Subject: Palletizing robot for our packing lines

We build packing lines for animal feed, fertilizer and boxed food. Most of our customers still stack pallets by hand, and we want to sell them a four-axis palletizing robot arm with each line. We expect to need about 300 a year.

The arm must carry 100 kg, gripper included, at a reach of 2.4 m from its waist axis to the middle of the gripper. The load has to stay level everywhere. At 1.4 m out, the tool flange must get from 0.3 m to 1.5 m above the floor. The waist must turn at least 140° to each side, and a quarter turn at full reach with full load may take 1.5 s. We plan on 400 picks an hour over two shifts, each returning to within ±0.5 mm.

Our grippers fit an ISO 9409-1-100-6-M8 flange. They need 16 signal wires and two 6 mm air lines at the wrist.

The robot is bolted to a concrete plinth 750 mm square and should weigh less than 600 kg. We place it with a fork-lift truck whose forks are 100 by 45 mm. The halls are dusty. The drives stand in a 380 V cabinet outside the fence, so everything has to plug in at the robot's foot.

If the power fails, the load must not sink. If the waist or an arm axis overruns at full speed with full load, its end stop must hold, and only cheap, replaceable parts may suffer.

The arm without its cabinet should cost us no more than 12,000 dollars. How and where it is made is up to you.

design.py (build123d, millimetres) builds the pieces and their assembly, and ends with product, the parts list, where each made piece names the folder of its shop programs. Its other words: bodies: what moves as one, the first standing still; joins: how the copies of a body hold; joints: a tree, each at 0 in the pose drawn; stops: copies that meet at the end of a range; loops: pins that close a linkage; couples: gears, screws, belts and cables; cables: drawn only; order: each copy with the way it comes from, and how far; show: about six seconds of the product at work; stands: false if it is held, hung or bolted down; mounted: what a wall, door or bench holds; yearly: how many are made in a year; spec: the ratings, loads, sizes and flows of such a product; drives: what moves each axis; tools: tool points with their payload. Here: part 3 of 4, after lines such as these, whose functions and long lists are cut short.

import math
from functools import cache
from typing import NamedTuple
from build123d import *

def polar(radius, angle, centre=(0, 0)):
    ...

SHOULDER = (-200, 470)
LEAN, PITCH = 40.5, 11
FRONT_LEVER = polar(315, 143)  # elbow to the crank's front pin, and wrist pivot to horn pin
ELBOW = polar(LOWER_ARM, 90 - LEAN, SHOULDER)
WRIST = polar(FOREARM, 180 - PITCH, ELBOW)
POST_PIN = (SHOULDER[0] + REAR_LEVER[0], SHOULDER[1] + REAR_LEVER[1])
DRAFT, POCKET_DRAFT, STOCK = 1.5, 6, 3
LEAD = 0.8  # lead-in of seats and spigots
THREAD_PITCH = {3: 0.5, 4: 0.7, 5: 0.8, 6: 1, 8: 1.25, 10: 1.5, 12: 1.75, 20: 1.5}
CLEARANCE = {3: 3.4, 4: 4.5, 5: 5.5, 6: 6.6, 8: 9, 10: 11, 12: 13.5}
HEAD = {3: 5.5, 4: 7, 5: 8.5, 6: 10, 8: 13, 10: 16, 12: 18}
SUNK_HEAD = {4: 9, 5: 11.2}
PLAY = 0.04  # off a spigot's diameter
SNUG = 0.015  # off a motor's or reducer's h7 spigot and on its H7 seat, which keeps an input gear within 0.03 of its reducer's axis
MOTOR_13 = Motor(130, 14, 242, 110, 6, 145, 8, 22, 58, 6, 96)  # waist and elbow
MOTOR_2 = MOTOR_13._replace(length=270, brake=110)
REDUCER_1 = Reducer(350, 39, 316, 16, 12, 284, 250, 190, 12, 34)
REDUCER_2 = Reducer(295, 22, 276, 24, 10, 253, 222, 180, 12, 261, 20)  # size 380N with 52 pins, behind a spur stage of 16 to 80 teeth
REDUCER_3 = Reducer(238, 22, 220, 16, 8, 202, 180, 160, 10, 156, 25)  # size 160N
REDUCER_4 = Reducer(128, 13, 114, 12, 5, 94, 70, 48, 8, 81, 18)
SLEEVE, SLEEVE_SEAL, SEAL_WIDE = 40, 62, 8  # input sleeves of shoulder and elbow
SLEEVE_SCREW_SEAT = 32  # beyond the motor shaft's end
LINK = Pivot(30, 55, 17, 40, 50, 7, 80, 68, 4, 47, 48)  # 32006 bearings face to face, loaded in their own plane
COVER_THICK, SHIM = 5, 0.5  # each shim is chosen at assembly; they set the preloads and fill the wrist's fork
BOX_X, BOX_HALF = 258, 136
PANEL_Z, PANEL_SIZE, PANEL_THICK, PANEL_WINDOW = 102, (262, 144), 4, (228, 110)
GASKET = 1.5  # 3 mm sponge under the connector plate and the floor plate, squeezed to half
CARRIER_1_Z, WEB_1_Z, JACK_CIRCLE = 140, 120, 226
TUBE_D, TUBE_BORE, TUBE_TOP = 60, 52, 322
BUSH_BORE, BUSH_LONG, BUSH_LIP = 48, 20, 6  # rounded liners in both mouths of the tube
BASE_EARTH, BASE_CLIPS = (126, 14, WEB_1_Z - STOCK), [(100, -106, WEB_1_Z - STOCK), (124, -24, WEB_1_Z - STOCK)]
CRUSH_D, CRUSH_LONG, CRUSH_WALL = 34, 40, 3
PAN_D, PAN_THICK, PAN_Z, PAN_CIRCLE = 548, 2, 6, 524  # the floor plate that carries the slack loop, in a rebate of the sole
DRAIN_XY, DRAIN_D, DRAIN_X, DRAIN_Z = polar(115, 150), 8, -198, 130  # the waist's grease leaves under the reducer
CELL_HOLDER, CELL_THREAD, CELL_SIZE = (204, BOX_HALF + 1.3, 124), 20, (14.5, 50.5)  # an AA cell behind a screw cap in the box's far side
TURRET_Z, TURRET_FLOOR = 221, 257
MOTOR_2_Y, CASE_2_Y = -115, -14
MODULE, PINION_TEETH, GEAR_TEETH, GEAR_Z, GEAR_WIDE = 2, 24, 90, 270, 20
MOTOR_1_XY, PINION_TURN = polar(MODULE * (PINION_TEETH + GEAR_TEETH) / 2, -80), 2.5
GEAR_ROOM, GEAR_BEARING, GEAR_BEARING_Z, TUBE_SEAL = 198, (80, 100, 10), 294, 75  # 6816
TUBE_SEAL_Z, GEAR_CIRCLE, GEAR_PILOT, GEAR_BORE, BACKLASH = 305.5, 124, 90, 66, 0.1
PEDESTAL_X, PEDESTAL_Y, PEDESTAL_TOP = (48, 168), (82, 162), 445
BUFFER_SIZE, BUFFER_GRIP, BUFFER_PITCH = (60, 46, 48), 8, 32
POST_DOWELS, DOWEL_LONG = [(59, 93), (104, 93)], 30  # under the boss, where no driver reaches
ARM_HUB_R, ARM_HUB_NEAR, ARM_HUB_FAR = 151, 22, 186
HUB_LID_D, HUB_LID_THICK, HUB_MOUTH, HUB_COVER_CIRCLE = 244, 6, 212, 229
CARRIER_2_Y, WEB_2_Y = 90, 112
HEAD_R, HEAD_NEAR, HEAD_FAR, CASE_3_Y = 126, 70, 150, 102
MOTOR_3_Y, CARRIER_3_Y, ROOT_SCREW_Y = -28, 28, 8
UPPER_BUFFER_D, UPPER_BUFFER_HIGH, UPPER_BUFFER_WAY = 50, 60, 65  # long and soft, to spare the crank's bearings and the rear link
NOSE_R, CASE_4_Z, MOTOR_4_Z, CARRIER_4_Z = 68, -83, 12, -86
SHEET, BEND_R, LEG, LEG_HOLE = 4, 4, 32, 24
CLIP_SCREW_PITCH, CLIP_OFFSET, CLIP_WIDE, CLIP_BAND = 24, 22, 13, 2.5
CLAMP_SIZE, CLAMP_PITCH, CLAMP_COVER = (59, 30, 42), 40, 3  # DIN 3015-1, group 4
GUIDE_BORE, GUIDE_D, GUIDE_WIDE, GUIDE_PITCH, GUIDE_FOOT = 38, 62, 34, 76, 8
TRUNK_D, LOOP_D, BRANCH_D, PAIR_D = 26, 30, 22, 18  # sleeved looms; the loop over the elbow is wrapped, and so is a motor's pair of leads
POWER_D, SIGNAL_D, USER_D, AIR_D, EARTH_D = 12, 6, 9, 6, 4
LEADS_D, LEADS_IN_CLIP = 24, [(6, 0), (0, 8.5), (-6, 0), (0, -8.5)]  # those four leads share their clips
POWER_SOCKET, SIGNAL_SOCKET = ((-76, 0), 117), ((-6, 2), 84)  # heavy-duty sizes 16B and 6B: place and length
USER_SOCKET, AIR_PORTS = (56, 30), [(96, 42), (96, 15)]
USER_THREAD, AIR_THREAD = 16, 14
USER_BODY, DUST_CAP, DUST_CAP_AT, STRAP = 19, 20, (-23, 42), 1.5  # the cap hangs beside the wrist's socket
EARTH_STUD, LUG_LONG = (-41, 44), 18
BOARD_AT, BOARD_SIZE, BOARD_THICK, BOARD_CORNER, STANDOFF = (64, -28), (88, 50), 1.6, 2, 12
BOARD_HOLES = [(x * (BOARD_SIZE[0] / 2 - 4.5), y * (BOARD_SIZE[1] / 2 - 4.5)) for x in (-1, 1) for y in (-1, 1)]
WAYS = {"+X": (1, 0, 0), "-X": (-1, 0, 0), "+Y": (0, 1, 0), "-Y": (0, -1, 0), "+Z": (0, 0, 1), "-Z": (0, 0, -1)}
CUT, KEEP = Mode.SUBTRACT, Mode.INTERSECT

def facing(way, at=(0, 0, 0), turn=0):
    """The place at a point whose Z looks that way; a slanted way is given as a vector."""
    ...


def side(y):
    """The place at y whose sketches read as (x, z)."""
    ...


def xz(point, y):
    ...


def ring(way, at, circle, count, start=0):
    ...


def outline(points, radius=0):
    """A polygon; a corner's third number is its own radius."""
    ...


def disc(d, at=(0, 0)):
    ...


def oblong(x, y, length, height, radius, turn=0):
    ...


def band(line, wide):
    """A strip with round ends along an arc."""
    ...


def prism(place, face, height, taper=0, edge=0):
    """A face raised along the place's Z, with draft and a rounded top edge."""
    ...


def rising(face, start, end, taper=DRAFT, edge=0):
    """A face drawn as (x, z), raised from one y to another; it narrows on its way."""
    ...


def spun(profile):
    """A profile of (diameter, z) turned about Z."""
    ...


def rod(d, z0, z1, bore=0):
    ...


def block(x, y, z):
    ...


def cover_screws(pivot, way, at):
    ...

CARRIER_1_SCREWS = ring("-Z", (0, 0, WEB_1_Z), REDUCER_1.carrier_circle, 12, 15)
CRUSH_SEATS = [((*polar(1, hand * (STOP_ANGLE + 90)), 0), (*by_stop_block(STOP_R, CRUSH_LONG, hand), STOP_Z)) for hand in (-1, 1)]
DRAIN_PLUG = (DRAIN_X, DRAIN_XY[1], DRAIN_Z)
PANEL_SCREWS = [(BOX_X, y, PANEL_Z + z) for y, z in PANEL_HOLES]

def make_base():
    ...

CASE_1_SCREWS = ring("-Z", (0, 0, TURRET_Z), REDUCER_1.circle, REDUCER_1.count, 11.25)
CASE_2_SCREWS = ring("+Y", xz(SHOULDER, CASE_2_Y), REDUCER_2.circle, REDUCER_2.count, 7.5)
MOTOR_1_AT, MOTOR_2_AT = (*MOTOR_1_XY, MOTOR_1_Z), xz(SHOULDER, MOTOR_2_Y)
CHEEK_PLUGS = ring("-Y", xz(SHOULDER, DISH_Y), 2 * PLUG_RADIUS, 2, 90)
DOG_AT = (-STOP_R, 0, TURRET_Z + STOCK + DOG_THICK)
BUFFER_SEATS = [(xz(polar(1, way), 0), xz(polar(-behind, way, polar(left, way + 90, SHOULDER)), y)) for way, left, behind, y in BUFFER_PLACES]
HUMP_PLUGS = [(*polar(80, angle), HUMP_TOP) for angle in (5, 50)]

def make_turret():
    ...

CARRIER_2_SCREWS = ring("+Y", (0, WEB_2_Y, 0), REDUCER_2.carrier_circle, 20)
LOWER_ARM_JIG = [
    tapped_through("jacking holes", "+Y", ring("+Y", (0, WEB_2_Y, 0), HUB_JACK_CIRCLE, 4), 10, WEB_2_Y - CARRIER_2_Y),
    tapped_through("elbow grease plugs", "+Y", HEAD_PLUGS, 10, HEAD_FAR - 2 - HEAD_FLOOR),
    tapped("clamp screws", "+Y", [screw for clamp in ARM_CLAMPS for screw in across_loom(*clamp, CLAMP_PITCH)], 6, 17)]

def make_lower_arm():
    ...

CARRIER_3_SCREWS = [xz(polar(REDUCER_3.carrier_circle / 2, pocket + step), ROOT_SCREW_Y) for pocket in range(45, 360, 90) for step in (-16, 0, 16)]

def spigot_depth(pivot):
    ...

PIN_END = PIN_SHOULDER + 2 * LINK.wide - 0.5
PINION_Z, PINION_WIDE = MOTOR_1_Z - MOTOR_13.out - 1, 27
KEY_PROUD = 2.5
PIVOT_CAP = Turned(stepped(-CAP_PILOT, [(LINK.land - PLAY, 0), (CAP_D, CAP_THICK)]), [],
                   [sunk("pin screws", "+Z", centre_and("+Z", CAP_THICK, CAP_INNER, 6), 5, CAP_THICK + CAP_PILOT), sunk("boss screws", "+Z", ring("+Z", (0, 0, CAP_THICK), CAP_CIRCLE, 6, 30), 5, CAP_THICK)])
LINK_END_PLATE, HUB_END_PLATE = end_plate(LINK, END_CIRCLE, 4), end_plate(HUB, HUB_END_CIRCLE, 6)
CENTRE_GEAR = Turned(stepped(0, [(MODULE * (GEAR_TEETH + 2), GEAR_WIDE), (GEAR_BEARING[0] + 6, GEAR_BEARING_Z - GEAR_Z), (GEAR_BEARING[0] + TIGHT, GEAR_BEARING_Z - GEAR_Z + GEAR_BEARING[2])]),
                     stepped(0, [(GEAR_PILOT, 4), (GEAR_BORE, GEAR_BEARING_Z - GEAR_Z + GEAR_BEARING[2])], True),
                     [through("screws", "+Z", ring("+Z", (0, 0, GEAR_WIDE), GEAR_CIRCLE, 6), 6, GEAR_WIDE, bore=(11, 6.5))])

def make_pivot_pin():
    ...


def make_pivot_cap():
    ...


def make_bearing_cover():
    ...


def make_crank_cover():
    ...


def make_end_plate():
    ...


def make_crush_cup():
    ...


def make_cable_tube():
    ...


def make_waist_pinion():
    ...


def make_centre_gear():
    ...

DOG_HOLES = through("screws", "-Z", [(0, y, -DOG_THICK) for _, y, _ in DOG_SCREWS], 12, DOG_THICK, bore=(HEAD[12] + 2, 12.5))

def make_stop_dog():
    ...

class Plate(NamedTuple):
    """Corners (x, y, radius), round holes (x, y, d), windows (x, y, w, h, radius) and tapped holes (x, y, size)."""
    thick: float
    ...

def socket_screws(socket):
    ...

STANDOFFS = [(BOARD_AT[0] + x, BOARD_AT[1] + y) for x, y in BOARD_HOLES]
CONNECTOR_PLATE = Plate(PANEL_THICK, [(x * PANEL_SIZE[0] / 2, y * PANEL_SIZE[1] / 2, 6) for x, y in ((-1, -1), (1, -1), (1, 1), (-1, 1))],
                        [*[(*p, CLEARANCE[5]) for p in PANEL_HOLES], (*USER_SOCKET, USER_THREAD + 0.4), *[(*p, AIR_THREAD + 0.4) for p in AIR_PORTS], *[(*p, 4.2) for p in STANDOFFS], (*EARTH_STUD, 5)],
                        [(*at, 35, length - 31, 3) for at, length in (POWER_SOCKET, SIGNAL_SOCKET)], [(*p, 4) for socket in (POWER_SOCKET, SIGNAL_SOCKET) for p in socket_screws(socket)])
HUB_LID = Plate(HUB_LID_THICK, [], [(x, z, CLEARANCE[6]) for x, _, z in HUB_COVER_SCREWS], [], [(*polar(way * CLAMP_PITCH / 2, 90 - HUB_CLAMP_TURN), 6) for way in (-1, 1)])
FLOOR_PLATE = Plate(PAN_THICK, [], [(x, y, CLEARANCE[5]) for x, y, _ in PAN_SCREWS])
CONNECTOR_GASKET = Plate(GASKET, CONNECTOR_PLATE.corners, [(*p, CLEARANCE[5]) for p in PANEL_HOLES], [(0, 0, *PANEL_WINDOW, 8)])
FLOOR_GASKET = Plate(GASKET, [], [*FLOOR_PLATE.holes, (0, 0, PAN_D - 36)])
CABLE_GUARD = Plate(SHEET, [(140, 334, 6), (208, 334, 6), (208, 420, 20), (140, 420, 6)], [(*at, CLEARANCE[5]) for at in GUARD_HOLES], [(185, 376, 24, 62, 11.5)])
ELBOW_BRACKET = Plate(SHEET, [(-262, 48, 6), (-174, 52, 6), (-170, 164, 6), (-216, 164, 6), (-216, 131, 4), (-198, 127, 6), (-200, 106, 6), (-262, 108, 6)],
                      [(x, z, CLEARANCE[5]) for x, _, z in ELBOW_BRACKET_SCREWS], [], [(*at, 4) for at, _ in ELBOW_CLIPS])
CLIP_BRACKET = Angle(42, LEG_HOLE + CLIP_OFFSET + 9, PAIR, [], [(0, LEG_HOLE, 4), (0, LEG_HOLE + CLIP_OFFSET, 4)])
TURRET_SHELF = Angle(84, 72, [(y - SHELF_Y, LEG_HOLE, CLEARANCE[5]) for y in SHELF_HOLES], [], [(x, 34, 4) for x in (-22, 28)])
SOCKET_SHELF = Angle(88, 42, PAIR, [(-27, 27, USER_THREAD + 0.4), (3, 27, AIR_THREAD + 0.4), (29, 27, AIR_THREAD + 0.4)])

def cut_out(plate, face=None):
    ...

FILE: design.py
def bend_up(angle):
    section = [(0, 0, BEND_R + SHEET), (LEG, 0, 0), (LEG, SHEET, 0), (SHEET, SHEET, BEND_R), (SHEET, angle.reach, 0), (0, angle.reach, 0)]
    add(prism(facing("+X", (-angle.wide / 2, 0, 0)), outline(section), angle.wide))
    add(prism(Location(), outline([(-angle.wide / 2, -1, 0), (angle.wide / 2, -1, 0), (angle.wide / 2, LEG, 4), (-angle.wide / 2, LEG, 4)]), angle.reach), mode=KEEP)
    add(rising(outline([(-angle.wide / 2, -1, 0), (angle.wide / 2, -1, 0), (angle.wide / 2, angle.reach, 4), (-angle.wide / 2, angle.reach, 4)]), LEG + 1, -1, 0), mode=KEEP)
    add([*[Pos(x, y, 0) * rod(d, 0, SHEET) for x, y, d in angle.holes], *[facing("+Y", (x, 0, z)) * rod(d, 0, SHEET) for x, z, d in (*angle.eyes, *angle.taps)]], mode=CUT)


@cache
def make_connector_plate():
    with BuildPart() as part:
        cut_out(CONNECTOR_PLATE)
    return part.part


@cache
def make_hub_lid():
    with BuildPart() as part:
        cut_out(HUB_LID, disc(HUB_LID_D))
    return part.part


@cache
def make_floor_plate():
    with BuildPart() as part:
        cut_out(FLOOR_PLATE, disc(PAN_D))
    return part.part


@cache
def make_connector_gasket():
    with BuildPart() as part:
        cut_out(CONNECTOR_GASKET)
    return part.part


@cache
def make_floor_gasket():
    with BuildPart() as part:
        cut_out(FLOOR_GASKET, disc(PAN_D))
    return part.part


@cache
def make_cable_guard():
    with BuildPart() as part:
        cut_out(CABLE_GUARD)
    return part.part


@cache
def make_elbow_bracket():
    with BuildPart() as part:
        cut_out(ELBOW_BRACKET)
    return part.part


@cache
def make_clip_bracket():
    with BuildPart() as part:
        bend_up(CLIP_BRACKET)
    return part.part


@cache
def make_turret_shelf():
    with BuildPart() as part:
        bend_up(TURRET_SHELF)
    return part.part


@cache
def make_socket_shelf():
    with BuildPart() as part:
        bend_up(SOCKET_SHELF)
    return part.part


@cache
def make_battery_board():
    with BuildPart() as part:
        cut_out(Plate(BOARD_THICK, [], [(*p, 3.2) for p in BOARD_HOLES]), oblong(0, 0, *BOARD_SIZE, BOARD_CORNER))
    return part.part


# ================================================================ bought parts
def hexagon(across, z0, z1):
    return prism(Pos(0, 0, z0), outline([polar(across / math.sqrt(3), 60 * k) for k in range(6)]), z1 - z0)


KEY_SIZE = {3: 2.5, 4: 3, 5: 4, 6: 5, 8: 6, 10: 8, 12: 10}


@cache
def make_screw(standard, size, length):
    tip, key = [(0, -length), (0.8 * size, -length), (size, 0.1 * size - length)], KEY_SIZE[size]
    if standard == "ISO4762":
        head, top = [(size, 0), (HEAD[size], 0), (HEAD[size], 0.9 * size), (0.9 * HEAD[size], size)], size
    elif standard == "ISO10642":
        head, top, key = [(size, (size - SUNK_HEAD[size]) / 2), (SUNK_HEAD[size], 0)], 0, key - 0.5 - 0.5 * (size > 4)
    elif standard == "ISO7380":
        wide = {4: 7.6, 5: 9.5, 6: 10.5}[size]
        head, top, key = [(size, 0), (wide, 0), (wide, 0.08 * size), (0.75 * wide, 0.38 * size), (0.45 * wide, 0.55 * size)], 0.55 * size, key - 0.5 - 0.5 * (size > 4)
    else:
        head, top, key = [(size, 0)], 0, size / 2
    with BuildPart() as part:
        add(spun([*tip, *head, (0, top)]))
        add(hexagon(key, top - 0.4 * size, top), mode=CUT)
    return part.part


@cache
def make_ring(d, z0, z1, bore=0):
    with BuildPart() as part:
        add(rod(d, z0, z1, bore))
    return part.part


@cache
def make_dowel():
    with BuildPart() as part:
        add(spun([(0, 0), (6.4, 0), (8, 0.8), (8, DOWEL_LONG - 0.8), (6.4, DOWEL_LONG), (0, DOWEL_LONG)]))
    return part.part


@cache
def make_o_ring(bore, cord=2):
    with BuildPart() as part:
        Torus((bore + cord) / 2, cord / 2)
    return part.part


@cache
def make_lip_seal(shaft, outside, wide):
    with BuildPart() as part:
        add(spun([(outside, 0), (outside, wide), (shaft + 1, wide), (shaft, wide / 2), (shaft, 1.5), (shaft + 3, 1.5), (shaft + 3, wide - 2), (outside - 3, wide - 2), (outside - 3, 0)]))
    return part.part


@cache
def make_bearing_cone(pivot):
    """The inner ring with its rollers; the wide end lies on z = 0."""
    rib, mid = pivot.land + 2, pivot.seal - 4
    with BuildPart() as part:
        add(spun([(pivot.bore + 2, 0), (rib, 0), (rib, 2), (mid + 5, 4), (mid, pivot.wide - 2), (pivot.bore + 7, pivot.wide - 2), (pivot.bore + 7, pivot.wide), (pivot.bore + 2, pivot.wide),
                  (pivot.bore, pivot.wide - 1), (pivot.bore, 1)]))
    return part.part


@cache
def make_bearing_cup(pivot):
    mid = pivot.seal - 4
    with BuildPart() as part:
        add(spun([(mid + 5.06, 4), (pivot.race, 4), (pivot.race, pivot.wide - 0.8), (pivot.race - 1.6, pivot.wide), (mid + 0.06, pivot.wide), (mid + 0.06, pivot.wide - 2)]))
    return part.part


# A servo motor's flange lies on z = 0, its shaft points to +z and its sockets to +x.
def motor_sizes(motor):
    """The rear cap's height, and the z at which the body, the winding and the brake end."""
    cap = round(0.13 * motor.flange)
    return cap, cap - motor.length, round(0.62 * motor.flange) - motor.length, round(0.3 * motor.flange) - motor.length


def motor_sockets(motor):
    """Power and encoder socket: x, y, z of the mouth, thread, and the plug's length."""
    big, end = motor.flange > 100, motor_sizes(motor)[1]
    return [(motor.flange / 2 + (21 if big else 13), way * (17 if big else 12), end + (58 if big else 30), thread, 2.6 * thread) for way, thread in ((1, 23 if big else 15), (-1, 17 if big else 15))]


def fluted(motor, half, ribbed=False):
    corner = motor.circle / 2 + 0.2 * motor.screw
    with BuildSketch() as sketch:
        Rectangle(2 * half, 2 * half)
        Rectangle(2 * corner, 2 * corner, rotation=45, mode=KEEP)
        with PolarLocations(motor.circle / 2, 4, 45):
            Circle(HEAD[motor.screw] / 2 + 1, mode=CUT)
        if ribbed:
            with PolarLocations(half, 4):
                Rectangle(3, 0.36 * motor.flange, mode=CUT)
                with Locations((0, -0.24 * motor.flange), (0, 0.24 * motor.flange)):
                    Rectangle(3, 0.04 * motor.flange, mode=CUT)
    return sketch.face()


def octagon(half, cut):
    return outline([(x * a, y * b) for x, y in ((1, 1), (-1, 1), (-1, -1), (1, -1)) for a, b in ((half, half - cut), (half - cut, half))[::x * y]], 3)


def socket_head(d, high):
    """The head of one of a bought unit's own screws."""
    with BuildPart() as part:
        add(rod(d, 0, high))
        add(hexagon(0.5 * d, 0.3 * high, high), mode=CUT)
    return part.solid()


@cache
def make_motor_case(motor):
    (cap, end, winding, brake), half, journal = motor_sizes(motor), motor.flange / 2, motor.shaft + 8
    with BuildPart() as part:
        add(prism(Pos(0, 0, -motor.thick), oblong(0, 0, motor.flange, motor.flange, 0.14 * motor.flange), motor.thick))
        add(spun([(0, 0), (motor.spigot - SNUG, 0), (motor.spigot - SNUG, motor.pilot - LEAD), (motor.spigot - 2 * LEAD, motor.pilot), (0, motor.pilot)]))
        add(prism(Pos(0, 0, end + cap), fluted(motor, half - 1, True), -motor.thick - end - cap))
        add(prism(Pos(0, 0, end), fluted(motor, half), cap))
        add(prism(facing("-Z", (0, 0, end)), octagon(0.89 * half, 0.22 * motor.flange), 3, 0, 1))  # the encoder's cover
        add(spun([(0, -motor.length), (0.54 * motor.flange, -motor.length, 0.3 * cap), (0.66 * motor.flange, end), (0, end)]))
        for angle in (corner + way * 15 for corner in range(45, 360, 90) for way in (-1, 1)):  # both covers' screws
            outer, inner = polar(0.54 * motor.flange, angle), polar(0.42 * motor.flange, angle)
            add([Pos(*outer) * rod(0.085 * motor.flange, end, end + cap + 4), facing("-Z", (*outer, end)) * socket_head(0.065 * motor.flange, 4), facing("-Z", (*inner, end - 3)) * socket_head(0.042 * motor.flange, 2)])
        for x, y, z, thread, _ in motor_sockets(motor):
            add(facing("+X", (0, y, z - 1.3 * thread)) * spun([(0, half - 4), (thread + 3, half - 4), (thread + 3, x + thread / 2 + 2, thread / 3), (0, x + thread / 2 + 2)]))
            add(Pos(x, y, 0) * rod(thread, z - 1.3 * thread, z))
        add([Pos(*at) * rod(CLEARANCE[motor.screw], -motor.thick, 0) for at in ring("+Z", (0, 0, 0), motor.circle, 4, 45)], mode=CUT)
        add(rod(motor.spigot + 9, -1.5, 0, motor.spigot + 3.4), mode=CUT)
        add(spun([(0, motor.pilot), (journal + 0.5, motor.pilot), (journal + 0.5, -4), (journal + 22, -4), (journal + 22, -18), (0.86 * motor.flange, -18), (0.86 * motor.flange, winding), (journal + 22, winding),
                  (journal + 22, winding - 10), (motor.brake, winding - 10), (motor.brake, brake), (0.46 * motor.flange, brake), (0.46 * motor.flange, 4 - motor.length), (0, 4 - motor.length)]), mode=CUT)
    return part.part


@cache
def make_motor_stator(motor):
    return make_ring(0.86 * motor.flange, motor_sizes(motor)[2] + 4, -22, 0.52 * motor.flange)


@cache
def make_motor_brake(motor):
    return make_ring(motor.brake, motor_sizes(motor)[3], motor_sizes(motor)[2] - 12, motor.shaft + 9)


@cache
def make_motor_encoder(motor):
    return make_ring(0.46 * motor.flange, 6 - motor.length, motor_sizes(motor)[3] - 2, 10.2)


@cache
def make_motor_bearing(motor):
    return make_ring(motor.shaft + 30, -10, 0, motor.shaft + 8.04)


def key_span(motor):
    return motor.pilot + 6, motor.out - 4


@cache
def make_motor_rotor(motor):
    (_, _, winding, brake), journal, (z0, z1) = motor_sizes(motor), motor.shaft + 8, key_span(motor)
    with BuildPart() as part:
        add(spun([(0, 8 - motor.length), (10, 8 - motor.length), (10, brake + 2), (journal, brake + 2), (journal, winding), (journal + 6, winding), (journal + 6, winding + 10), (0.5 * motor.flange, winding + 10),
                  (0.5 * motor.flange, -28), (journal + 6, -28), (journal + 6, -14), (journal, -14), (journal, motor.pilot + 2), (motor.shaft - 0.02, motor.pilot + 2), (motor.shaft - 0.02, motor.out - LEAD),
                  (motor.shaft - 2 * LEAD, motor.out), (6, motor.out), (6, motor.out - 18), (0, motor.out - 18)]))
        add(prism(facing("+X", (motor.shaft / 2 + KEY_PROUD - motor.key, 0, (z0 + z1) / 2)), oblong(0, 0, motor.key - 0.03, z1 - z0, motor.key / 2 - 0.1), motor.key), mode=CUT)  # P9
    return part.part


@cache
def make_key(motor):
    z0, z1 = key_span(motor)
    with BuildPart() as part:
        add(prism(facing("+X", (motor.shaft / 2 + KEY_PROUD - motor.key, 0, (z0 + z1) / 2)), oblong(0, 0, motor.key, z1 - z0 - 0.2, motor.key / 2 - 0.1), motor.key))
    return part.part


@cache
def make_plug(thread):
    """A round screw-locked plug; the socket's mouth lies on z = 0."""
    length = 2.6 * thread
    with BuildPart() as part:
        add(spun([(thread, -8), (thread + 5, -8), (thread + 5, 12), (thread + 2, 13), (thread + 2, length - 16), (thread + 4, length - 15), (thread + 4, length - 6), (thread - 2, length), (thread - 5, length),
                  (thread - 5, length - 8), (0, length - 8), (0, 0), (thread, 0)]))
    return part.part


# A reducer's case bears on z = 0 with its flange below and its spigot above
class Case(NamedTuple):
    spigot: float
    barrel: float  # how far the barrel runs on behind the flange
    bore: float


CASES = {REDUCER_1: Case(15, 30, 252), REDUCER_2: Case(16, 64, 226), REDUCER_3: Case(20, 38, 182), REDUCER_4: Case(15, 0, 78)}


def pin_ring(reducer):
    """The span of the pin ring between the two main bearings, and its bore."""
    case = CASES[reducer]
    middle, half = (case.spigot - reducer.thick - case.barrel) / 2, (case.spigot + reducer.thick + case.barrel) / 6
    return middle - half, middle + half, 0.92 * case.bore


def case_holes(reducer):
    return ring("+Z", (0, 0, 0), reducer.circle, reducer.count, 180 / reducer.count)


@cache
def make_reducer_case(reducer):
    case, (z0, z1, ring_bore), d = CASES[reducer], pin_ring(reducer), reducer.barrel - SNUG
    back = -reducer.thick - case.barrel
    behind = [(reducer.flange, -reducer.thick), (d, -reducer.thick), (d, back)] if case.barrel else [(reducer.flange, back + 1), (reducer.flange - 2, back)]
    with BuildPart() as part:
        add(spun([(case.bore, case.spigot), (d - 2 * LEAD, case.spigot), (d, case.spigot - LEAD), (d, 8.4), (reducer.barrel - 3, 8.4), (reducer.barrel - 3, 5.6), (d, 5.6), (d, 0), (reducer.flange, 0),
                  *behind, (case.bore, back), (case.bore, z0), (ring_bore, z0), (ring_bore, z1), (case.bore, z1)]))
        add([Pos(*at) * rod(CLEARANCE[reducer.screw], -reducer.thick, 0) for at in case_holes(reducer)], mode=CUT)
        if reducer is REDUCER_1:  # notches for the screw heads
            notch = prism(Pos(0, 0, -reducer.thick), outline([(reducer.circle / 2 - 12, -11, 6), (reducer.flange / 2 + 2, -22, 0), (reducer.flange / 2 + 2, 22, 0), (reducer.circle / 2 - 12, 11, 6)]), reducer.thick - GRIP_1)
            add([Rot(0, 0, (k + 0.5) * 360 / reducer.count) * notch for k in range(reducer.count)], mode=CUT)
        if reducer is REDUCER_4:
            add([Pos(*at) * rod(HEAD[reducer.screw] + 1, -reducer.thick, -GRIP_4) for at in case_holes(reducer)], mode=CUT)
    return part.part


GRIP_1, GRIP_4 = 13, 7  # of the case screws
OUTLET_4_Z = CARRIER_4_Z - CASE_4_Z + 4  # the plug behind the tool flange's bore
FACE_RINGS = {REDUCER_1: 68, REDUCER_2: 110, REDUCER_3: 60}  # O-rings round the bores of the open carriers
# the carrier's output face and other end, in the case's z; its bore; the depth of its threads
CARRIERS = {REDUCER_1: (CARRIER_1_Z - TURRET_Z, 19, 85, 26), REDUCER_2: (CASE_2_Y - CARRIER_2_Y, 8, 41, 26), REDUCER_3: (CARRIER_3_Y - CASE_3_Y, 10, 41, 20), REDUCER_4: (CASE_4_Z - CARRIER_4_Z, 40, 31, 16)}


def carrier_holes(reducer):
    z, points = CARRIERS[reducer][0], {REDUCER_1: [p[:2] for p in CARRIER_1_SCREWS], REDUCER_2: [p[::2] for p in CARRIER_2_SCREWS], REDUCER_3: [p[::2] for p in CARRIER_3_SCREWS]}
    return [(x, y, -abs(z)) for x, y in points.get(reducer) or [polar(reducer.carrier_circle / 2, 45 * k) for k in range(8)]]


@cache
def make_reducer_carrier(reducer):
    case, (z0, z1, ring_bore), (face, end, bore, thread) = CASES[reducer], pin_ring(reducer), CARRIERS[reducer]
    face, d, body = -abs(face), reducer.carrier - SNUG, case.bore - 0.1
    with BuildPart() as part:
        if reducer is REDUCER_4:
            add(spun([(28, face), (ring_bore - 0.2, face), (ring_bore - 0.2, z1 + 0.05), (body, z1 + 0.05), (body, end), (bore, end), (bore, face + 20), (0, face + 20), (0, face + 4), (28, face + 4)]))
            add(rod(8, face, face + 20), mode=CUT)  # the grease outlet
        else:
            through_bore = TUBE_D + 2 if reducer is REDUCER_1 else bore
            add(spun([(through_bore, face), (d - 2 * LEAD, face), (d, face + LEAD), (d, face + 12), (body, face + 12), (body, z0 - 0.05), (ring_bore - 0.2, z0 - 0.05), (ring_bore - 0.2, z1 + 0.05),
                      (body, z1 + 0.05), (body, end), (bore, end), *([(bore, -8), (through_bore, -8)] if through_bore != bore else [])]))
            add(rod(FACE_RINGS[reducer] + 5, face, face + 1.5, FACE_RINGS[reducer] - 0.6), mode=CUT)
        if reducer is REDUCER_1:  # the grease's way down along a crankshaft, and the groove of its O-ring
            add([Pos(*DRAIN_XY) * way for way in (rod(DRAIN_D, face, end), rod(DRAIN_D + 6, face, face + 1.5))], mode=CUT)
        if reducer in (REDUCER_2, REDUCER_3):  # the three spur gears, to their pitch circles
            add([Pos(*polar(0.25 * reducer.barrel - 3, 120 * k)) * rod(0.5 * reducer.barrel - 6.5 - reducer.pinion, end, end + 9) for k in range(3)])
        add([Pos(*at) * rod(reducer.carrier_screw, 0, thread) for at in carrier_holes(reducer)], mode=CUT)
    return part.part


@cache
def make_input_gear(motor, sleeve, pinion, long, reach):
    """A reducer's input gear, drawn on its motor's shaft: a keyed sleeve and the pinion, to its pitch circle."""
    start, seat = motor.pilot + 2, motor.out + SLEEVE_SCREW_SEAT
    with BuildPart() as part:
        add(spun([(motor.shaft, start), (sleeve - 2 * LEAD, start), (sleeve, start + LEAD), (sleeve, long), (pinion, long), (pinion, reach), (HEAD[6] + 1, reach),
                  (HEAD[6] + 1, seat), (CLEARANCE[6], seat), (CLEARANCE[6], motor.out + 2), (motor.shaft, motor.out + 2)]))
        add(block((0, motor.shaft / 2 + KEY_PROUD + 0.3), (-motor.key / 2, motor.key / 2), (start, motor.out)), mode=CUT)
    return part.part


@cache
def make_centre_shaft():
    with BuildPart() as part:
        add(spun([(GEAR_BORE, TURRET_Z - 7.9), (84.9, TURRET_Z - 7.9), (84.9, GEAR_Z - 14), (GEAR_CIRCLE + 16, GEAR_Z - 14), (GEAR_CIRCLE + 16, GEAR_Z), (GEAR_PILOT - PLAY, GEAR_Z),
                  (GEAR_PILOT - PLAY, GEAR_Z + 2), (GEAR_PILOT - 2, GEAR_Z + 3), (GEAR_BORE, GEAR_Z + 3)]))
        add([Pos(*at) * rod(6, -14, 0) for at in ring("+Z", (0, 0, GEAR_Z), GEAR_CIRCLE, 6)], mode=CUT)
    return part.part


@cache
def make_buffer(size):
    with BuildPart() as part:
        add(prism(Location(), oblong(0, 0, *size[:2], 4), size[2], 0, 2))
        add([Pos(way * BUFFER_PITCH / 2, 0) * hole for way in (-1, 1) for hole in (rod(CLEARANCE[6], 0, BUFFER_GRIP), rod(HEAD[6] + 1, BUFFER_GRIP, size[2]))], mode=CUT)
    return part.part


@cache
def make_round_buffer():
    with BuildPart() as part:
        add(prism(Location(), disc(UPPER_BUFFER_D), UPPER_BUFFER_HIGH, 0, 5))
        add([rod(CLEARANCE[8], 0, BUFFER_GRIP), rod(HEAD[8] + 1, BUFFER_GRIP, UPPER_BUFFER_HIGH)], mode=CUT)
    return part.part


CELL_TAGS, CELL_FLOOR, CELL_MINUS, CELL_LEDGE, CELL_MOUTH = -53, -47, -44, 8, 14  # along the holder, from its collar
CELL_CAP, CONTACT = 18, 0.4


@cache
def make_cell_spring():
    """The minus contact: a leaf that the cell presses back, with its tag."""
    leaf = [(-5, CELL_TAGS), (-5, CELL_FLOOR + 0.5), (0, CELL_MINUS - 0.1), (2, CELL_MINUS - 0.1)]
    return rising(outline([*leaf, *[(x - CONTACT, z + CONTACT) for x, z in leaf[::-1]]]), -2, 2, 0)


@cache
def make_cell_strip():
    """It is moulded into the holder's wall, with two ears, and runs from the cap's contact to the plus tag."""
    with BuildPart() as part:
        add([block((7.8, 7.8 + CONTACT), (-half, half), span) for half, span in ((2, (CELL_TAGS, CELL_LEDGE)), (5, (0, 4)))])
    return part.part


@cache
def make_cell_contact():
    plus = CELL_MINUS + CELL_SIZE[1]
    return spun([(0, plus), (5, plus), (5, CELL_LEDGE), (CELL_CAP - 1, CELL_LEDGE), (CELL_CAP - 1, CELL_LEDGE + CONTACT), (0, CELL_LEDGE + CONTACT)])


@cache
def make_cell_holder():
    """A tube whose collar lies on z = 0."""
    with BuildPart() as part:
        add([rod(CELL_THREAD - 2.5, CELL_FLOOR - 2, 0), rod(CELL_THREAD, -12, 0), hexagon(CELL_THREAD + 4, 0, 5), rod(CELL_CAP + 4, 0, CELL_MOUTH)])
        add([rod(CELL_SIZE[0] + 0.4, CELL_FLOOR, CELL_LEDGE), rod(CELL_CAP, CELL_LEDGE, CELL_MOUTH), make_cell_spring(), make_cell_strip()], mode=CUT)
    return part.part


@cache
def make_cell_cap():
    with BuildPart() as part:
        add([rod(CELL_CAP, CELL_LEDGE + CONTACT, CELL_MOUTH), prism(Pos(0, 0, CELL_MOUTH), disc(CELL_CAP + 4), 5, edge=1)])
        add(block((-8, 8), (-1, 1), (CELL_MOUTH + 2.5, CELL_MOUTH + 5)), mode=CUT)
    return part.part


@cache
def make_heavy_socket(length):
    """A bulkhead housing with its insert and locking lever."""
    with BuildPart() as part:
        add(prism(Location(), oblong(0, 0, 43, length, 4), 5))
        add(prism(Location(), oblong(0, 0, 43, length - 24, 5), 27))
        add(prism(Pos(0, 0, -20), oblong(0, 0, 33, length - 33, 3), 20))
        add(prism(Pos(0, 0, 27), oblong(0, 0, 29, length - 38, 2), 9))
        add(prism(Pos(0, 0, 12), oblong(-25, 0, 9, length - 19, 3), 18, 0, 2))
        add([rising(outline([(-27, 13), (6, 11), (8, 38), (-2, 38), (-6, 26), (-27, 26)], 2.5), way * (length / 2 - 12.5), way * (length / 2 - 10.7), 0) for way in (-1, 1)])  # the lever's hooks
        add([Pos(x, y, 0) * rod(3, 30, 36) for x in (-7, 7) for y in range(-9 * (length // 36), length // 3, 9) if abs(y) < length / 2 - 22], mode=CUT)
        add([Pos(*at) * rod(CLEARANCE[4], 0, 5) for at in socket_screws(((0, 0), length))], mode=CUT)
    return part.part


@cache
def make_bulkhead(thread, body, out, bore):
    """A round socket or an air union: its collar lies on z = 0 and its thread passes the plate."""
    with BuildPart() as part:
        add(spun([(bore, -18), (thread, -18), (thread, 0), (body, 0), (body, out - 8), (body - 3, out - 7), (body - 3, out), (bore, out)]))
        if thread == USER_THREAD:  # its square flange, and the mating plug
            add([prism(Location(), oblong(0, 0, body + 7, body + 7, 3), 3), rod(body + 3, out - 26, out - 12), rod(body - 3, out - 12, out)])
        else:
            add(hexagon(body + 1, 0, 5))
        add(rod(bore, 0, 5), mode=CUT)
    return part.part


@cache
def make_dust_cap():
    """Its ring is stretched over the socket, on top of the flange, and the cap hangs on a strap."""
    (x, z), ring_z = DUST_CAP_AT, 3 + STRAP / 2
    with BuildPart() as part:
        add(rod(USER_BODY + 7, 3, 3 + STRAP, USER_BODY - 0.6))
        add(rising(band(Edge.make_three_point_arc((-USER_BODY / 2 - 3, ring_z + 0.2), (x + 2, 14), (x, z - DUST_CAP / 2 + 1)), STRAP), -STRAP, STRAP, 0))
        add(facing("-Y", (x, 5, z)) * spun([(0, 0), (DUST_CAP, 0, 2), (DUST_CAP, 10), (USER_THREAD, 10), (USER_THREAD, 2), (0, 2)]))
    return part.part


@cache
def make_lock_nut(thread):
    with BuildPart() as part:
        add(hexagon(thread + 3, 0, 4))
        add(rod(thread, 0, 4), mode=CUT)
    return part.part


@cache
def make_loom_clamp(d):
    """It stands on z = 0, and the loom runs along Y."""
    # both halves and the cover plate are drawn as one
    length, wide, high = CLAMP_SIZE
    with BuildPart() as part:
        add([prism(Location(), oblong(0, 0, length, wide, 6), high), prism(Pos(0, 0, high), oblong(0, 0, length - 2, wide - 2, 5), CLAMP_COVER)])
        add(facing("+Y", (0, 0, high / 2)) * rod(d, -wide, wide), mode=CUT)
        add([Pos(way * CLAMP_PITCH / 2, 0) * rod(CLEARANCE[6], 0, high + CLAMP_COVER) for way in (-1, 1)], mode=CUT)
    return part.part


GUIDE_CENTRE = (0, 0, GUIDE_D / 2 + 2)


@cache
def make_loom_guide():
    """A bell-mouthed ring on a foot; the loom slides through it along Y."""
    # its two halves are drawn as one
    half = GUIDE_WIDE / 2
    with BuildPart() as part:
        add(prism(Location(), oblong(0, 0, GUIDE_PITCH + 16, GUIDE_WIDE - 6, 6), GUIDE_FOOT))
        add(facing("+Y", GUIDE_CENTRE) * spun([(GUIDE_BORE, -half, 9), (GUIDE_D, -half, 1), (GUIDE_D, half, 1), (GUIDE_BORE, half, 9)]))
        add([Pos(way * GUIDE_PITCH / 2, 0) * rod(CLEARANCE[6], 0, GUIDE_FOOT) for way in (-1, 1)], mode=CUT)
    return part.part


@cache
def make_cable_bush():
    with BuildPart() as part:
        add(spun([(BUSH_BORE, -BUSH_LONG), (TUBE_BORE - 1, -BUSH_LONG), (TUBE_BORE + 0.1, 2 - BUSH_LONG), (TUBE_BORE + 0.1, 0), (TUBE_D + 2, 0), (TUBE_D + 2, BUSH_LIP, 1.5), (BUSH_BORE, BUSH_LIP, 5)]))
    return part.part


LUG_BARREL = (LUG_LONG, 0, EARTH_D / 2 + 1)


@cache
def make_lug():
    """A crimped ring lug for M5; its wire comes in along -X."""
    with BuildPart() as part:
        add([rod(10, 0, 1), block((0, LUG_LONG), (-2, 2), (0, 1)), facing("-X", LUG_BARREL) * rod(EARTH_D + 1.8, 0, 8)])
        add([rod(5.3, 0, 1), facing("-X", LUG_BARREL) * rod(EARTH_D, 0, 7)], mode=CUT)
    return part.part


@cache
def make_lock_nut_m5():
    with BuildPart() as part:
        add([hexagon(8, 0, 4.7), rod(7.5, 4.7, 6.2)])
        add(rod(5, 0, 6.2), mode=CUT)
    return part.part


def clip_centre(d):
    return (CLIP_OFFSET, 0, d / 2 + 1 + CLIP_BAND)


@cache
def make_clip(d):
    """A P-clip, screwed down at the origin; the loom runs along Y."""
    # band and rubber lining are drawn as one
    with BuildPart() as part:
        add(block((-6, CLIP_OFFSET), (-CLIP_WIDE / 2, CLIP_WIDE / 2), (0, SHEET)))
        add(facing("+Y", clip_centre(d)) * rod(d + 2 * CLIP_BAND, -CLIP_WIDE / 2, CLIP_WIDE / 2))
        add([facing("+Y", clip_centre(d)) * rod(d, -CLIP_WIDE, CLIP_WIDE), rod(CLEARANCE[4], 0, SHEET)], mode=CUT)
    return part.part


# ================================================================ where everything stands, and the order in which it goes in
FLOOR = Location()
LOWER = Pos(xz(SHOULDER, 0)) * Rot(0, LEAN - 90, 0)
REAR = Pos(xz(POST_PIN, 0)) * Rot(0, LEAN - 90, 0)
CRANK = Pos(xz(ELBOW, 0))
FORE = CRANK * Rot(0, PITCH, 0)
UPPER = CRANK * Pos(xz(FRONT_LEVER, 0)) * Rot(0, PITCH, 0)
HAND = Pos(xz(WRIST, 0))
YELLOW, BLACK, DARK = "#e9bd0c paint", "#17181a paint", "blackened steel"
IRON, ALLOY, SHAFT, STEEL, MILD, GEAR = "cast iron", "aluminium A356", "alloy steel 42CrMo4", "steel C45", "mild steel S235", "case-hardening steel 16MnCr5"
DUCTILE = "ductile iron"  # grade 500-7, for the three iron castings that take the blows of the stops
PIECES, SHAPES, PLACES, JOINS = {}, {}, {}, []
BODIES = {name: [] for name in ("base", "turret", "waist rotor", "centre gear", "lower arm", "shoulder rotor", "forearm", "elbow rotor", "rear link", "crank", "upper link", "wrist", "flange", "flange rotor")}


def made(name, make, material, finish):
    PIECES[name], SHAPES[name] = {"folder": name.lower().replace(" ", "_"), "material": material, "finish": finish}, (make,)
    return name


def bought(name, sold_as, shape, **facts):
    PIECES[name], SHAPES[name] = {"bought": sold_as, **facts}, shape
    return name


def put(piece, body, *places):
    """Copies of a piece on a body; gives their names."""
    first = len(PLACES.setdefault(piece, []))
    PLACES[piece] += places
    names = [f"{piece}-{first + k + 1}" for k in range(len(places))]
    BODIES[body] += names
    return names


def copies(piece):
    make, *sizes = SHAPES[piece]
    return [place * make(*sizes) for place in PLACES[piece]]


def point(frame, at=(0, 0, 0)):
    return [round(v, 3) for v in (frame * Pos(at)).position]


def heading(frame, way):
    return [round(v, 5) for v in ((frame * Pos(WAYS.get(way, way))).position - frame.position).normalized()]


def step(names, frame=None, way="+Z", travel=60):
    return {"put": names, "from": heading(frame, way), "travel": travel} if frame else {"put": names}


def group(name, steps, frame, way, travel):
    """Built on the bench, then put in as one."""
    return [{"group": name, "steps": steps}, step(["@" + name], frame, way, travel)]


def join(first, second, how="press"):
    JOINS.extend([a, b, how] for a, b in zip(first, second * len(first)))


# Reducer screws are class 12.9. All screws go in with thread locker, and the screw plugs with sealant.
def screws(standard, size, length, body, frame, way, points, grip=0, finish=DARK):
    """Screws whose heads bear grip above the points."""
    kind = {"ISO4762": "Cap screw", "ISO10642": "Sunk screw", "ISO7380": "Button screw", "ISO4026": "Screw plug"}[standard]
    piece = bought(f"{'Painted ' + kind.lower() if finish == YELLOW else kind} M{size}x{length}", f"{standard} M{size}x{length}", (make_screw, standard, size, length), finish=finish)
    return step(put(piece, body, *[frame * facing(way, at) * Pos(0, 0, grip) for at in points]), frame, way, length + 2)


def thread(d, at, start, end, male=False, pitch=None):
    return {"male": male, "d": d, "pitch": pitch or THREAD_PITCH[d], "from": [*at[:2], start], "to": [*at[:2], end]}


def o_ring(bore, body, place):
    return {"put": put(bought(f"O-ring {bore}x2", f"ORING {bore}x2", (make_o_ring, bore), material="rubber NBR"), body, place), "in_place": "opened"}


def lip_seal(shaft, outside, wide, body, place, seat, way="+Z"):
    """Its open side lies on z = 0 and faces the grease; the rubber jacket's oversize is left out"""
    size = f"{shaft}x{outside}x{wide}"
    names = put(bought(f"Lip seal {size}", f"radial shaft seal {size}", (make_lip_seal, shaft, outside, wide), material="rubber NBR", finish="black rubber", grams=round(outside * wide / 20)), body, place)
    join(names, seat)
    return step(names, place, way, 30)


def plug(d, body, place):
    return put(bought(f"Plug M{d}", f"round keyed plug M{d}, screw-locked", (make_plug, d), finish="nickel", material="brass C360", grams=5 * d, threads=[thread(d, (0, 0), -8, 0, False, 1)]), body, place)[0]


def servo(axis, motor, rating, brake, grams, body, rotor_body, place, screw, turn=0):
    """The bench steps of a motor with its key, O-ring and plugs, and the step that screws it on."""
    sold_as, share = f"AC servo motor {motor.flange} flange {rating} with 24 V brake of {brake} N m, absolute encoder, shaft seal and thermal protector", lambda part: round(grams * part)
    winding, shaft = motor_sizes(motor)[2], place * Rot(0, 0, turn)
    case = put(bought(f"{axis} motor case", sold_as, (make_motor_case, motor), finish=BLACK, material="aluminium A380", grams=share(0.3),
                      threads=[thread(d, (x, y), z, z - 9, True, 1) for x, y, z, d, _ in motor_sockets(motor)]), body, place)
    unit = [*case, *put(bought(f"{axis} motor stator", sold_as, (make_motor_stator, motor), finish="copper", grams=share(0.35)), body, place),
            *put(bought(f"{axis} motor brake", sold_as, (make_motor_brake, motor), finish=DARK, grams=share(0.09)), body, place),
            *put(bought(f"{axis} motor encoder", sold_as, (make_motor_encoder, motor), finish="green plastic", grams=share(0.01)), body, place),
            *put(bought(f"{axis} motor bearing", sold_as, (make_motor_bearing, motor), finish="steel", grams=4 * motor.shaft), body, place * Pos(0, 0, -4), place * Pos(0, 0, winding)),
            *put(bought(f"{axis} motor rotor", sold_as, (make_motor_rotor, motor), finish="steel", grams=share(0.23), threads=[thread(6, (0, 0), motor.out, motor.out - 18)]), rotor_body, shaft)]
    long = key_span(motor)[1] - key_span(motor)[0]
    key = put(bought(f"Key 6x6x{long}", f"parallel key DIN 6885 A 6x6x{long}", (make_key, motor), finish="steel", material=STEEL), rotor_body, shaft)
    join(key, unit[-1:])
    bench = [step(unit), step(key, shaft, "+X", 10), o_ring(motor.spigot + 4, body, place * Pos(0, 0, -0.5))]
    plugs = [plug(d, body, place * Pos(x, y, z)) for x, y, z, d, _ in motor_sockets(motor)]
    return [*bench, step(plugs, place, "+Z", 12)], screws("ISO4762", motor.screw, screw, body, place, "-Z", ring("-Z", (0, 0, -motor.thick), motor.circle, 4, 45))

def cycloid(axis, reducer, rating, grams, case_body, case_place, carrier_body, carrier_place, gear, rotor_body, gear_place, **gear_facts):
    """The bench steps of a reducer, and those that key and screw its input gear to a motor's shaft."""
    sold_as = f"{'hollow ' * (reducer is REDUCER_1)}cycloidal reducer with main bearings, {rating} N m, ratio {reducer.ratio}"
    holes = [thread(reducer.carrier_screw, at, at[2], at[2] + CARRIERS[reducer][3]) for at in carrier_holes(reducer)]
    if reducer is REDUCER_4:
        holes.append(thread(8, (0, 0), OUTLET_4_Z, OUTLET_4_Z + 16))
    unit = [*put(bought(f"{axis} reducer case", sold_as, (make_reducer_case, reducer), finish=BLACK, material=SHAFT, grams=grams[0]), case_body, case_place),
            *put(bought(f"{axis} reducer carrier", sold_as, (make_reducer_carrier, reducer), finish="steel", material=SHAFT, grams=grams[1], threads=holes), carrier_body, carrier_place)]
    pinion = put(bought(f"{axis} input gear", sold_as, gear, finish="steel", material=GEAR, grams=grams[2], **gear_facts), rotor_body, gear_place)
    seals = [o_ring(reducer.barrel - 3, case_body, case_place * Pos(0, 0, 7))]
    if reducer in FACE_RINGS:
        seals.append(o_ring(FACE_RINGS[reducer], carrier_body, carrier_place * Pos(0, 0, 0.5 - abs(CARRIERS[reducer][0]))))
    if reducer is REDUCER_1:
        return [step([*unit, *pinion]), *seals, o_ring(DRAIN_D + 1, carrier_body, Pos(*DRAIN_XY, CARRIER_1_Z + 0.5))], []
    return [step(unit), *seals], [step(pinion, gear_place), screws("ISO4762", 6, 45, rotor_body, gear_place, "+Z", [(0, 0, gear[1].out + SLEEVE_SCREW_SEAT)])]


def shim(bore, outside, body, place):
    size = f"{bore}x{outside}x{SHIM}"
    return put(bought(f"Shim {size}", f"bearing shim ring {size}, from a set in steps of 0.05", (make_ring, outside - 0.1, 0, SHIM, bore + 0.1), finish="steel", material="steel DC01"), body, place)


def fill_eye(pivot, frame, centre, near, far, body, shaft_body, between=(), housing=None):
    """Two tapered roller bearings, and a ring cover with its seal on each side; gives the steps and the cones.

    Face to face, shims under the covers set the cups; back to back, the cups are pressed into the housing against its rib.
    """
    number = {30: "32006", 50: "32010"}[pivot.bore]
    sold_as = f"tapered roller bearing {number}, {pivot.bore}x{pivot.race}x{pivot.wide}"
    cover = made("Bearing cover", make_bearing_cover, STEEL, YELLOW) if pivot is LINK else made("Crank cover", make_crank_cover, STEEL, YELLOW)
    steps, cones = [], []
    for way, y in (("-Y", near), ("+Y", far)):
        face = frame * facing(way, xz(centre, y))
        outer_end = face * Pos(0, 0, -spigot_depth(pivot))
        seat = outer_end * (Rot(180, 0, 0) if pivot.rib else Pos(0, 0, -pivot.wide))
        cones += put(bought(f"Bearing cone {number}", sold_as, (make_bearing_cone, pivot), finish="steel", material="bearing steel 100Cr6", grams=round(pivot.bore * pivot.wide / 4.3)), shaft_body, seat)
        cup = put(bought(f"Bearing cup {number}", sold_as, (make_bearing_cup, pivot), finish="steel", material="bearing steel 100Cr6", grams=pivot.race), body, seat)
        steps.append(step([cones[-1], *cup], face, "+Z", 40))
        if pivot.rib:
            join(cup, housing)
        else:
            steps.append(step(shim(pivot.shoulder, pivot.race, body, outer_end), face, "+Z", 20))
        lid = put(cover, body, face)
        steps += [step(lid, face, "+Z", 20), screws("ISO10642", pivot.screw, 4 * pivot.screw - 4, body, face, "+Z", cover_screws(pivot, "+Z", (0, 0, COVER_THICK)), finish=YELLOW),
                  lip_seal(pivot.land, pivot.seal, pivot.seal_wide, body, face * Pos(0, 0, COVER_THICK - 1 - pivot.seal_wide), lid), *between[:way == "-Y"]]
    return steps, cones


def set_pin(name, axis, body):
    """A pin with its cap, in a boss whose outer face is the axis' z = 0; gives the steps and the pin."""
    pin, outer = put(made("Pivot pin", make_pivot_pin, SHAFT, "steel"), body, axis), axis * Rot(180, 0, 0)
    bench = [step(pin), step(put(made("Pivot cap", make_pivot_cap, STEEL, YELLOW), body, outer), outer, "+Z", 20), screws("ISO10642", 5, 20, body, outer, "+Z", PIVOT_CAP.holes[0].points, finish=YELLOW)]
    return [*group(name, bench, outer, "+Z", 110), screws("ISO10642", 5, 16, body, outer, "+Z", PIVOT_CAP.holes[1].points, finish=YELLOW)], pin


def close_pin(axis, body):
    place = axis * Pos(0, 0, PIN_END + 0.5)
    return [step(put(made("End plate", make_end_plate, STEEL, YELLOW), body, place), place, "+Z", 20), screws("ISO4762", 4, 16, body, place, "+Z", LINK_END_PLATE.holes[0].points, -4.5, YELLOW)]


def clip(d, body, place, screw=8):
    """A P-clip and its screw."""
    piece = bought(f"Clip {d}", f"rubber-lined P-clip DIN 3016, {d} mm", (make_clip, d), finish="zinc steel", material="steel DC01", grams=d)
    return [step(put(piece, body, place), place, "+Z", 20), screws("ISO7380", 4, screw, body, place, "+Z", [(0, 0, SHEET)])]


def loom_clamp(d, body, place):
    """A split clamp and its two screws."""
    piece = bought(f"Loom clamp {d}", f"split clamp DIN 3015-1 group 4 with cover plate, {d} mm", (make_loom_clamp, d), finish="black plastic", material="PA6", grams=80)
    return [step(put(piece, body, place), place, "+Z", 20), screws("ISO4762", 6, 60, body, place, "+Z", ring("+Z", (0, 0, CLAMP_SIZE[2] + CLAMP_COVER), CLAMP_PITCH, 2))]


def bulkheads(body, sockets, unions, thick):
    """Round user sockets and air unions through a plate, each with its lock nut."""
    steps = []
    for name, sold_as, d, shape, places in (("User socket", "round panel socket, 16 poles", USER_THREAD, (USER_BODY, 44, 10), sockets), ("Air union", f"bulkhead push-in union, {AIR_D} mm tube", AIR_THREAD, (15, 16, AIR_D), unions)):
        fitting = bought(name, sold_as, (make_bulkhead, d, *shape), finish="nickel", material="brass C360", grams=2 * shape[1], threads=[thread(d, (0, 0), 0, -18, True, 1)])
        nut = bought(f"Lock nut M{d}", f"lock nut M{d}x1", (make_lock_nut, d), finish="nickel", material="brass C360", grams=4, threads=[thread(d, (0, 0), 0, 4, False, 1)])
        steps += [step(put(fitting, body, *places), places[0], "+Z", 25), step(put(nut, body, *[place * Pos(0, 0, -thick - 4) for place in places]), places[0], "-Z", 20)]
    return steps


def earth_point(place):
    """A toothed washer that bites the bare metal, and a ring lug on it."""
    washer = bought("Toothed washer", "serrated lock washer DIN 6798 A 5.3", (make_ring, 10, 0, 1, 5.3), finish="zinc steel", material="spring steel")
    lug = bought("Earth lug", "ring terminal DIN 46234 5-6", (make_lug,), finish="nickel", material="copper")
    return [step(put(washer, "base", place), place, "+Z", 20), step(put(lug, "base", place * Pos(0, 0, 1)), place, "+Z", 20)]


# ---------------------------------------------------------------- base and connector plate
PANEL = facing("+X", (BOX_X + GASKET, 0, PANEL_Z))
PANEL_FACE = PANEL * Pos(0, 0, PANEL_THICK)
BOARD = PANEL_FACE * Pos(*BOARD_AT, -STANDOFF) * Rot(180, 0, 0)
PLATE_EARTH, CASTING_EARTH = PANEL * facing("-Z", (*EARTH_STUD, 0), 90), facing("-Z", BASE_EARTH)
TRUNK_CLIP, LEADS_CLIP = facing("-Z", BASE_CLIPS[0], -90), facing("-Z", BASE_CLIPS[1], 90)
base = put(made("Base", make_base, DUCTILE, BLACK), "base", FLOOR)
tube = put(made("Cable tube", make_cable_tube, "structural steel S355", "steel"), "base", FLOOR)
plate = put(made("Connector plate", make_connector_plate, MILD, BLACK), "base", PANEL)
sponge = {"material": "rubber NBR", "finish": "black rubber"}
gasket = put(bought("Connector gasket", "self-adhesive gasket of 3 mm closed-cell NBR sponge, cut to shape", (make_connector_gasket,), **sponge, grams=8), "base", PANEL * Pos(0, 0, -GASKET))
standoffs = put(bought("Standoff", f"STANDOFF M3x{STANDOFF}", (make_ring, 4.2, 0, STANDOFF, 3)), "base", *[PANEL_FACE * facing("-Z", (*at, 0)) for at in STANDOFFS])
stud = put(bought("Earth stud", "STUD M5x16", (make_ring, 5, 0, 16)), "base", PANEL_FACE * facing("-Z", (*EARTH_STUD, 0)))
bushes = put(bought("Cable bush", f"push-in edge protection bush for a {TUBE_BORE} mm bore", (make_cable_bush,), material="TPU", finish="black plastic"), "base",
             facing("-Z", (0, 0, WEB_1_Z - STOCK)), Pos(0, 0, TUBE_TOP))
join(tube, base)
join(bushes, tube)
join([*standoffs, *stud], plate)
panel = [step(plate), step(gasket, PANEL, "-Z", 20), step([*standoffs, *stud], PANEL, "+Z", 20), *earth_point(PLATE_EARTH),
         step(put(bought("Earth nut", "ISO7040 M5", (make_lock_nut_m5,), finish="zinc steel"), "base", PLATE_EARTH * Pos(0, 0, 2)), PLATE_EARTH, "+Z", 20)]
for name, sold_as, ((x, y), length) in (("Power socket", "heavy-duty bulkhead connector 16B, 500 V 40 A modules", POWER_SOCKET), ("Signal socket", "heavy-duty bulkhead connector 6B, 24 poles", SIGNAL_SOCKET)):
    panel += [step(put(bought(name, sold_as, (make_heavy_socket, length), finish="#b8bcc0 paint", material="aluminium A380", grams=2 * length), "base", PANEL_FACE * Pos(x, y)), PANEL, "+Z", 30),
              screws("ISO4762", 4, 10, "base", PANEL_FACE, "+Z", [(*at, 5) for at in socket_screws(((x, y), length))])]
panel += [*bulkheads("base", [PANEL_FACE * Pos(*USER_SOCKET)], [PANEL_FACE * Pos(*at) for at in AIR_PORTS], PANEL_THICK),
          step(put(made("Battery board", make_battery_board, "FR4", "green plastic"), "base", BOARD), BOARD, "+Z", 30), screws("ISO4762", 3, 8, "base", BOARD, "+Z", [(*at, BOARD_THICK) for at in BOARD_HOLES])]
CELL, holder = facing("+Y", CELL_HOLDER), "panel-mount AA holder with screw cap"
moulded, plated = {"material": "PA6", "finish": "black plastic"}, {"material": "brass C260", "finish": "nickel"}
cell = [step([*put(bought("Cell holder", holder, (make_cell_holder,), **moulded, threads=[thread(CELL_THREAD, (0, 0), 0, -12, True), thread(CELL_CAP, (0, 0), CELL_MOUTH, CELL_LEDGE, False, 1)]), "base", CELL),
              *put(bought("Cell spring", holder, (make_cell_spring,), **plated, flexible=True), "base", CELL), *put(bought("Cell strip", holder, (make_cell_strip,), **plated), "base", CELL)], CELL),
        step(put(bought("Cell", "primary cell ER14505, AA, 3.6 V", (make_ring, CELL_SIZE[0], CELL_MINUS, CELL_MINUS + CELL_SIZE[1]), finish="nickel", grams=18), "base", CELL), CELL),
        step([*put(bought("Cell holder cap", holder, (make_cell_cap,), **moulded, threads=[thread(CELL_CAP, (0, 0), CELL_MOUTH, CELL_LEDGE + CONTACT, True, 1)]), "base", CELL),
              *put(bought("Cell contact", holder, (make_cell_contact,), **plated), "base", CELL)], CELL, "+Z", 15)]
cup = made("Crush cup", make_crush_cup, MILD, BLACK)
ORDER = [step(base), step(tube, FLOOR, "+Z", 60), step(bushes[:1], FLOOR, "-Z", 40), *earth_point(CASTING_EARTH), screws("ISO4762", 5, 12, "base", FLOOR, "-Z", [BASE_EARTH], 2),
         *clip(TRUNK_D, "base", TRUNK_CLIP, 12), *clip(LEADS_D, "base", LEADS_CLIP, 12), *cell, screws("ISO4026", 12, 12, "base", FLOOR, "-X", [DRAIN_PLUG], -3),
         *group("connector plate", panel, PANEL, "+Z", 60), screws("ISO7380", 5, 12, "base", FLOOR, "+X", PANEL_SCREWS, PANEL_THICK + GASKET),
         *[s for way, at in CRUSH_SEATS for s in (step(put(cup, "base", facing(way, at)), FLOOR, way, 20), screws("ISO7380", 6, 10, "base", FLOOR, way, [at], CRUSH_WALL))]]

# ---------------------------------------------------------------- waist
WAIST, WAIST_MOTOR = Pos(0, 0, TURRET_Z), facing("-Z", MOTOR_1_AT)
PINION_PLACE = Pos(*MOTOR_1_XY, PINION_Z) * Rot(0, 0, PINION_TURN)
turret = put(made("Turret", make_turret, DUCTILE, YELLOW), "turret", FLOOR)
gear = put(made("Centre gear", make_centre_gear, GEAR, "steel"), "centre gear", Pos(0, 0, GEAR_Z))
bore, race, wide = GEAR_BEARING
gear_bearing = [*put(bought("Gear bearing inner ring", "ball bearing 6816, 80x100x10", (make_ring, bore + 9.9, 0, wide, bore), finish="steel", grams=70), "centre gear", Pos(0, 0, GEAR_BEARING_Z)),
                *put(bought("Gear bearing outer ring", "ball bearing 6816, 80x100x10", (make_ring, race, 0, wide, bore + 10), finish="steel", grams=80), "turret", Pos(0, 0, GEAR_BEARING_Z))]
dog = put(made("Stop dog", make_stop_dog, SHAFT, YELLOW), "turret", Pos(DOG_AT))
buffer = bought("Shoulder buffer", "polyurethane stop buffer, 95 Shore A, with two steel sleeves, {}x{}x{}".format(*BUFFER_SIZE), (make_buffer, BUFFER_SIZE), finish="black plastic", material="TPU", grams=160)
dowels = put(bought("Dowel", f"ISO2338 8x{DOWEL_LONG}", (make_dowel,), finish=YELLOW), "turret", *[Pos(*at, PEDESTAL_TOP - 11) for at in POST_DOWELS])
join(dowels, turret)
join(gear_bearing[:1], gear)
join(gear_bearing[1:], turret)
reducer = [*cycloid("Waist", REDUCER_1, 1960, (18000, 35500, 2000), "turret", WAIST, "base", WAIST, (make_centre_shaft,), "centre gear", FLOOR,
                    threads=[thread(6, at, GEAR_Z, GEAR_Z - 14) for at in CENTRE_GEAR.holes[0].points])[0],
           step(gear, FLOOR), screws("ISO4762", 6, 25, "centre gear", Pos(0, 0, GEAR_Z), "+Z", CENTRE_GEAR.holes[0].points, -6.5), step(gear_bearing, FLOOR, "+Z", 20)]
# The post's dowels are pressed in first, while the bare turret stands on the press table.
ORDER += [*group("turret", [step(turret), step(dowels, FLOOR, "+Z", 15),
                            lip_seal(TUBE_D, TUBE_SEAL, SEAL_WIDE, "turret", Pos(0, 0, TUBE_SEAL_Z), turret, "-Z"), *group("waist reducer", reducer, FLOOR, "-Z", 110),
                            screws("ISO4762", 12, 35, "turret", FLOOR, "-Z", CASE_1_SCREWS, GRIP_1),
                            step(dog, FLOOR, "-X", 50), screws("ISO4762", 12, 35, "turret", Pos(DOG_AT), "-Z", DOG_HOLES.points, -DOG_HOLES.bore[1])], FLOOR, "+Z", 200),
          *[s for way, at in BUFFER_SEATS for s in (step(put(buffer, "turret", facing(way, at)), FLOOR, way, 20), screws("ISO4762", 6, 20, "turret", FLOOR, way, ring(way, at, BUFFER_PITCH, 2), BUFFER_GRIP))],
          screws("ISO4762", 12, 40, "base", FLOOR, "-Z", CARRIER_1_SCREWS), step(bushes[1:], FLOOR, "+Z", 40)]
bench, fasten = servo("Waist", MOTOR_13, "4.4 kW 14 N m", 16, 14500, "turret", "waist rotor", WAIST_MOTOR, 30, -PINION_TURN)
bench += [step(put(made("Waist pinion", make_waist_pinion, GEAR, "steel"), "waist rotor", PINION_PLACE), FLOOR, "-Z", 60),
          step(put(bought("Pinion washer", "shaft end washer 30x6.6x3", (make_ring, 30, -3, 0, 6.6), finish="steel", material=STEEL), "waist rotor", PINION_PLACE), FLOOR, "-Z", 10),
          screws("ISO4762", 6, 16, "waist rotor", PINION_PLACE, "-Z", [(0, 0, -3)])]
ORDER += [*group("waist motor", bench, FLOOR, "+Z", 90), fasten, screws("ISO4026", 10, 10, "turret", FLOOR, "+Z", HUMP_PLUGS, finish=YELLOW)]

# ---------------------------------------------------------------- shoulder
SHOULDER_CASE, SHOULDER_MOTOR = facing("-Y", xz(SHOULDER, CASE_2_Y)), facing("+Y", MOTOR_2_AT)
bench, fasten = servo("Shoulder", MOTOR_2, "5.4 kW 17.2 N m, 3000 rpm rated and 4500 at most,", 20, 17000, "turret", "shoulder rotor", SHOULDER_MOTOR, 30)
LID = LOWER * facing("+Y", (0, ARM_HUB_FAR, 0))
reducer, keyed = cycloid("Shoulder", REDUCER_2, 3720, (12800, 30700, 520), "turret", SHOULDER_CASE, "lower arm", LOWER * side(CASE_2_Y),
                         (make_input_gear, MOTOR_2, SLEEVE, REDUCER_2.pinion, 70, 105), "shoulder rotor", SHOULDER_MOTOR)
ORDER += [*group("shoulder reducer", reducer, FLOOR, "+Y", 140),
          screws("ISO4762", 10, 40, "turret", FLOOR, "+Y", CASE_2_SCREWS, REDUCER_2.thick),
          lip_seal(SLEEVE, SLEEVE_SEAL, SEAL_WIDE, "turret", SHOULDER_MOTOR * facing("-Z", (0, 0, MOTOR_2.pilot + 6 + SEAL_WIDE)), turret),
          *group("shoulder motor", bench + keyed, FLOOR, "-Y", 160), fasten, screws("ISO4026", 10, 10, "turret", FLOOR, "-Y", CHEEK_PLUGS, finish=YELLOW),
          step(put(made("Lower arm", make_lower_arm, ALLOY, YELLOW), "lower arm", LOWER), FLOOR, "+Y", 220),
          step(put(bought("Washer M12", "ISO7089 M12", (make_ring, 24, 0, 2.5, 13)), "lower arm", *[LOWER * facing("+Y", at) for at in CARRIER_2_SCREWS]), FLOOR, "+Y", 90),
          screws("ISO4762", 12, 45, "lower arm", LOWER, "+Y", CARRIER_2_SCREWS, 2.5),
          screws("ISO4026", 10, 10, "lower arm", LOWER, "+Y", LOWER_ARM_JIG[0].points, finish=YELLOW)]
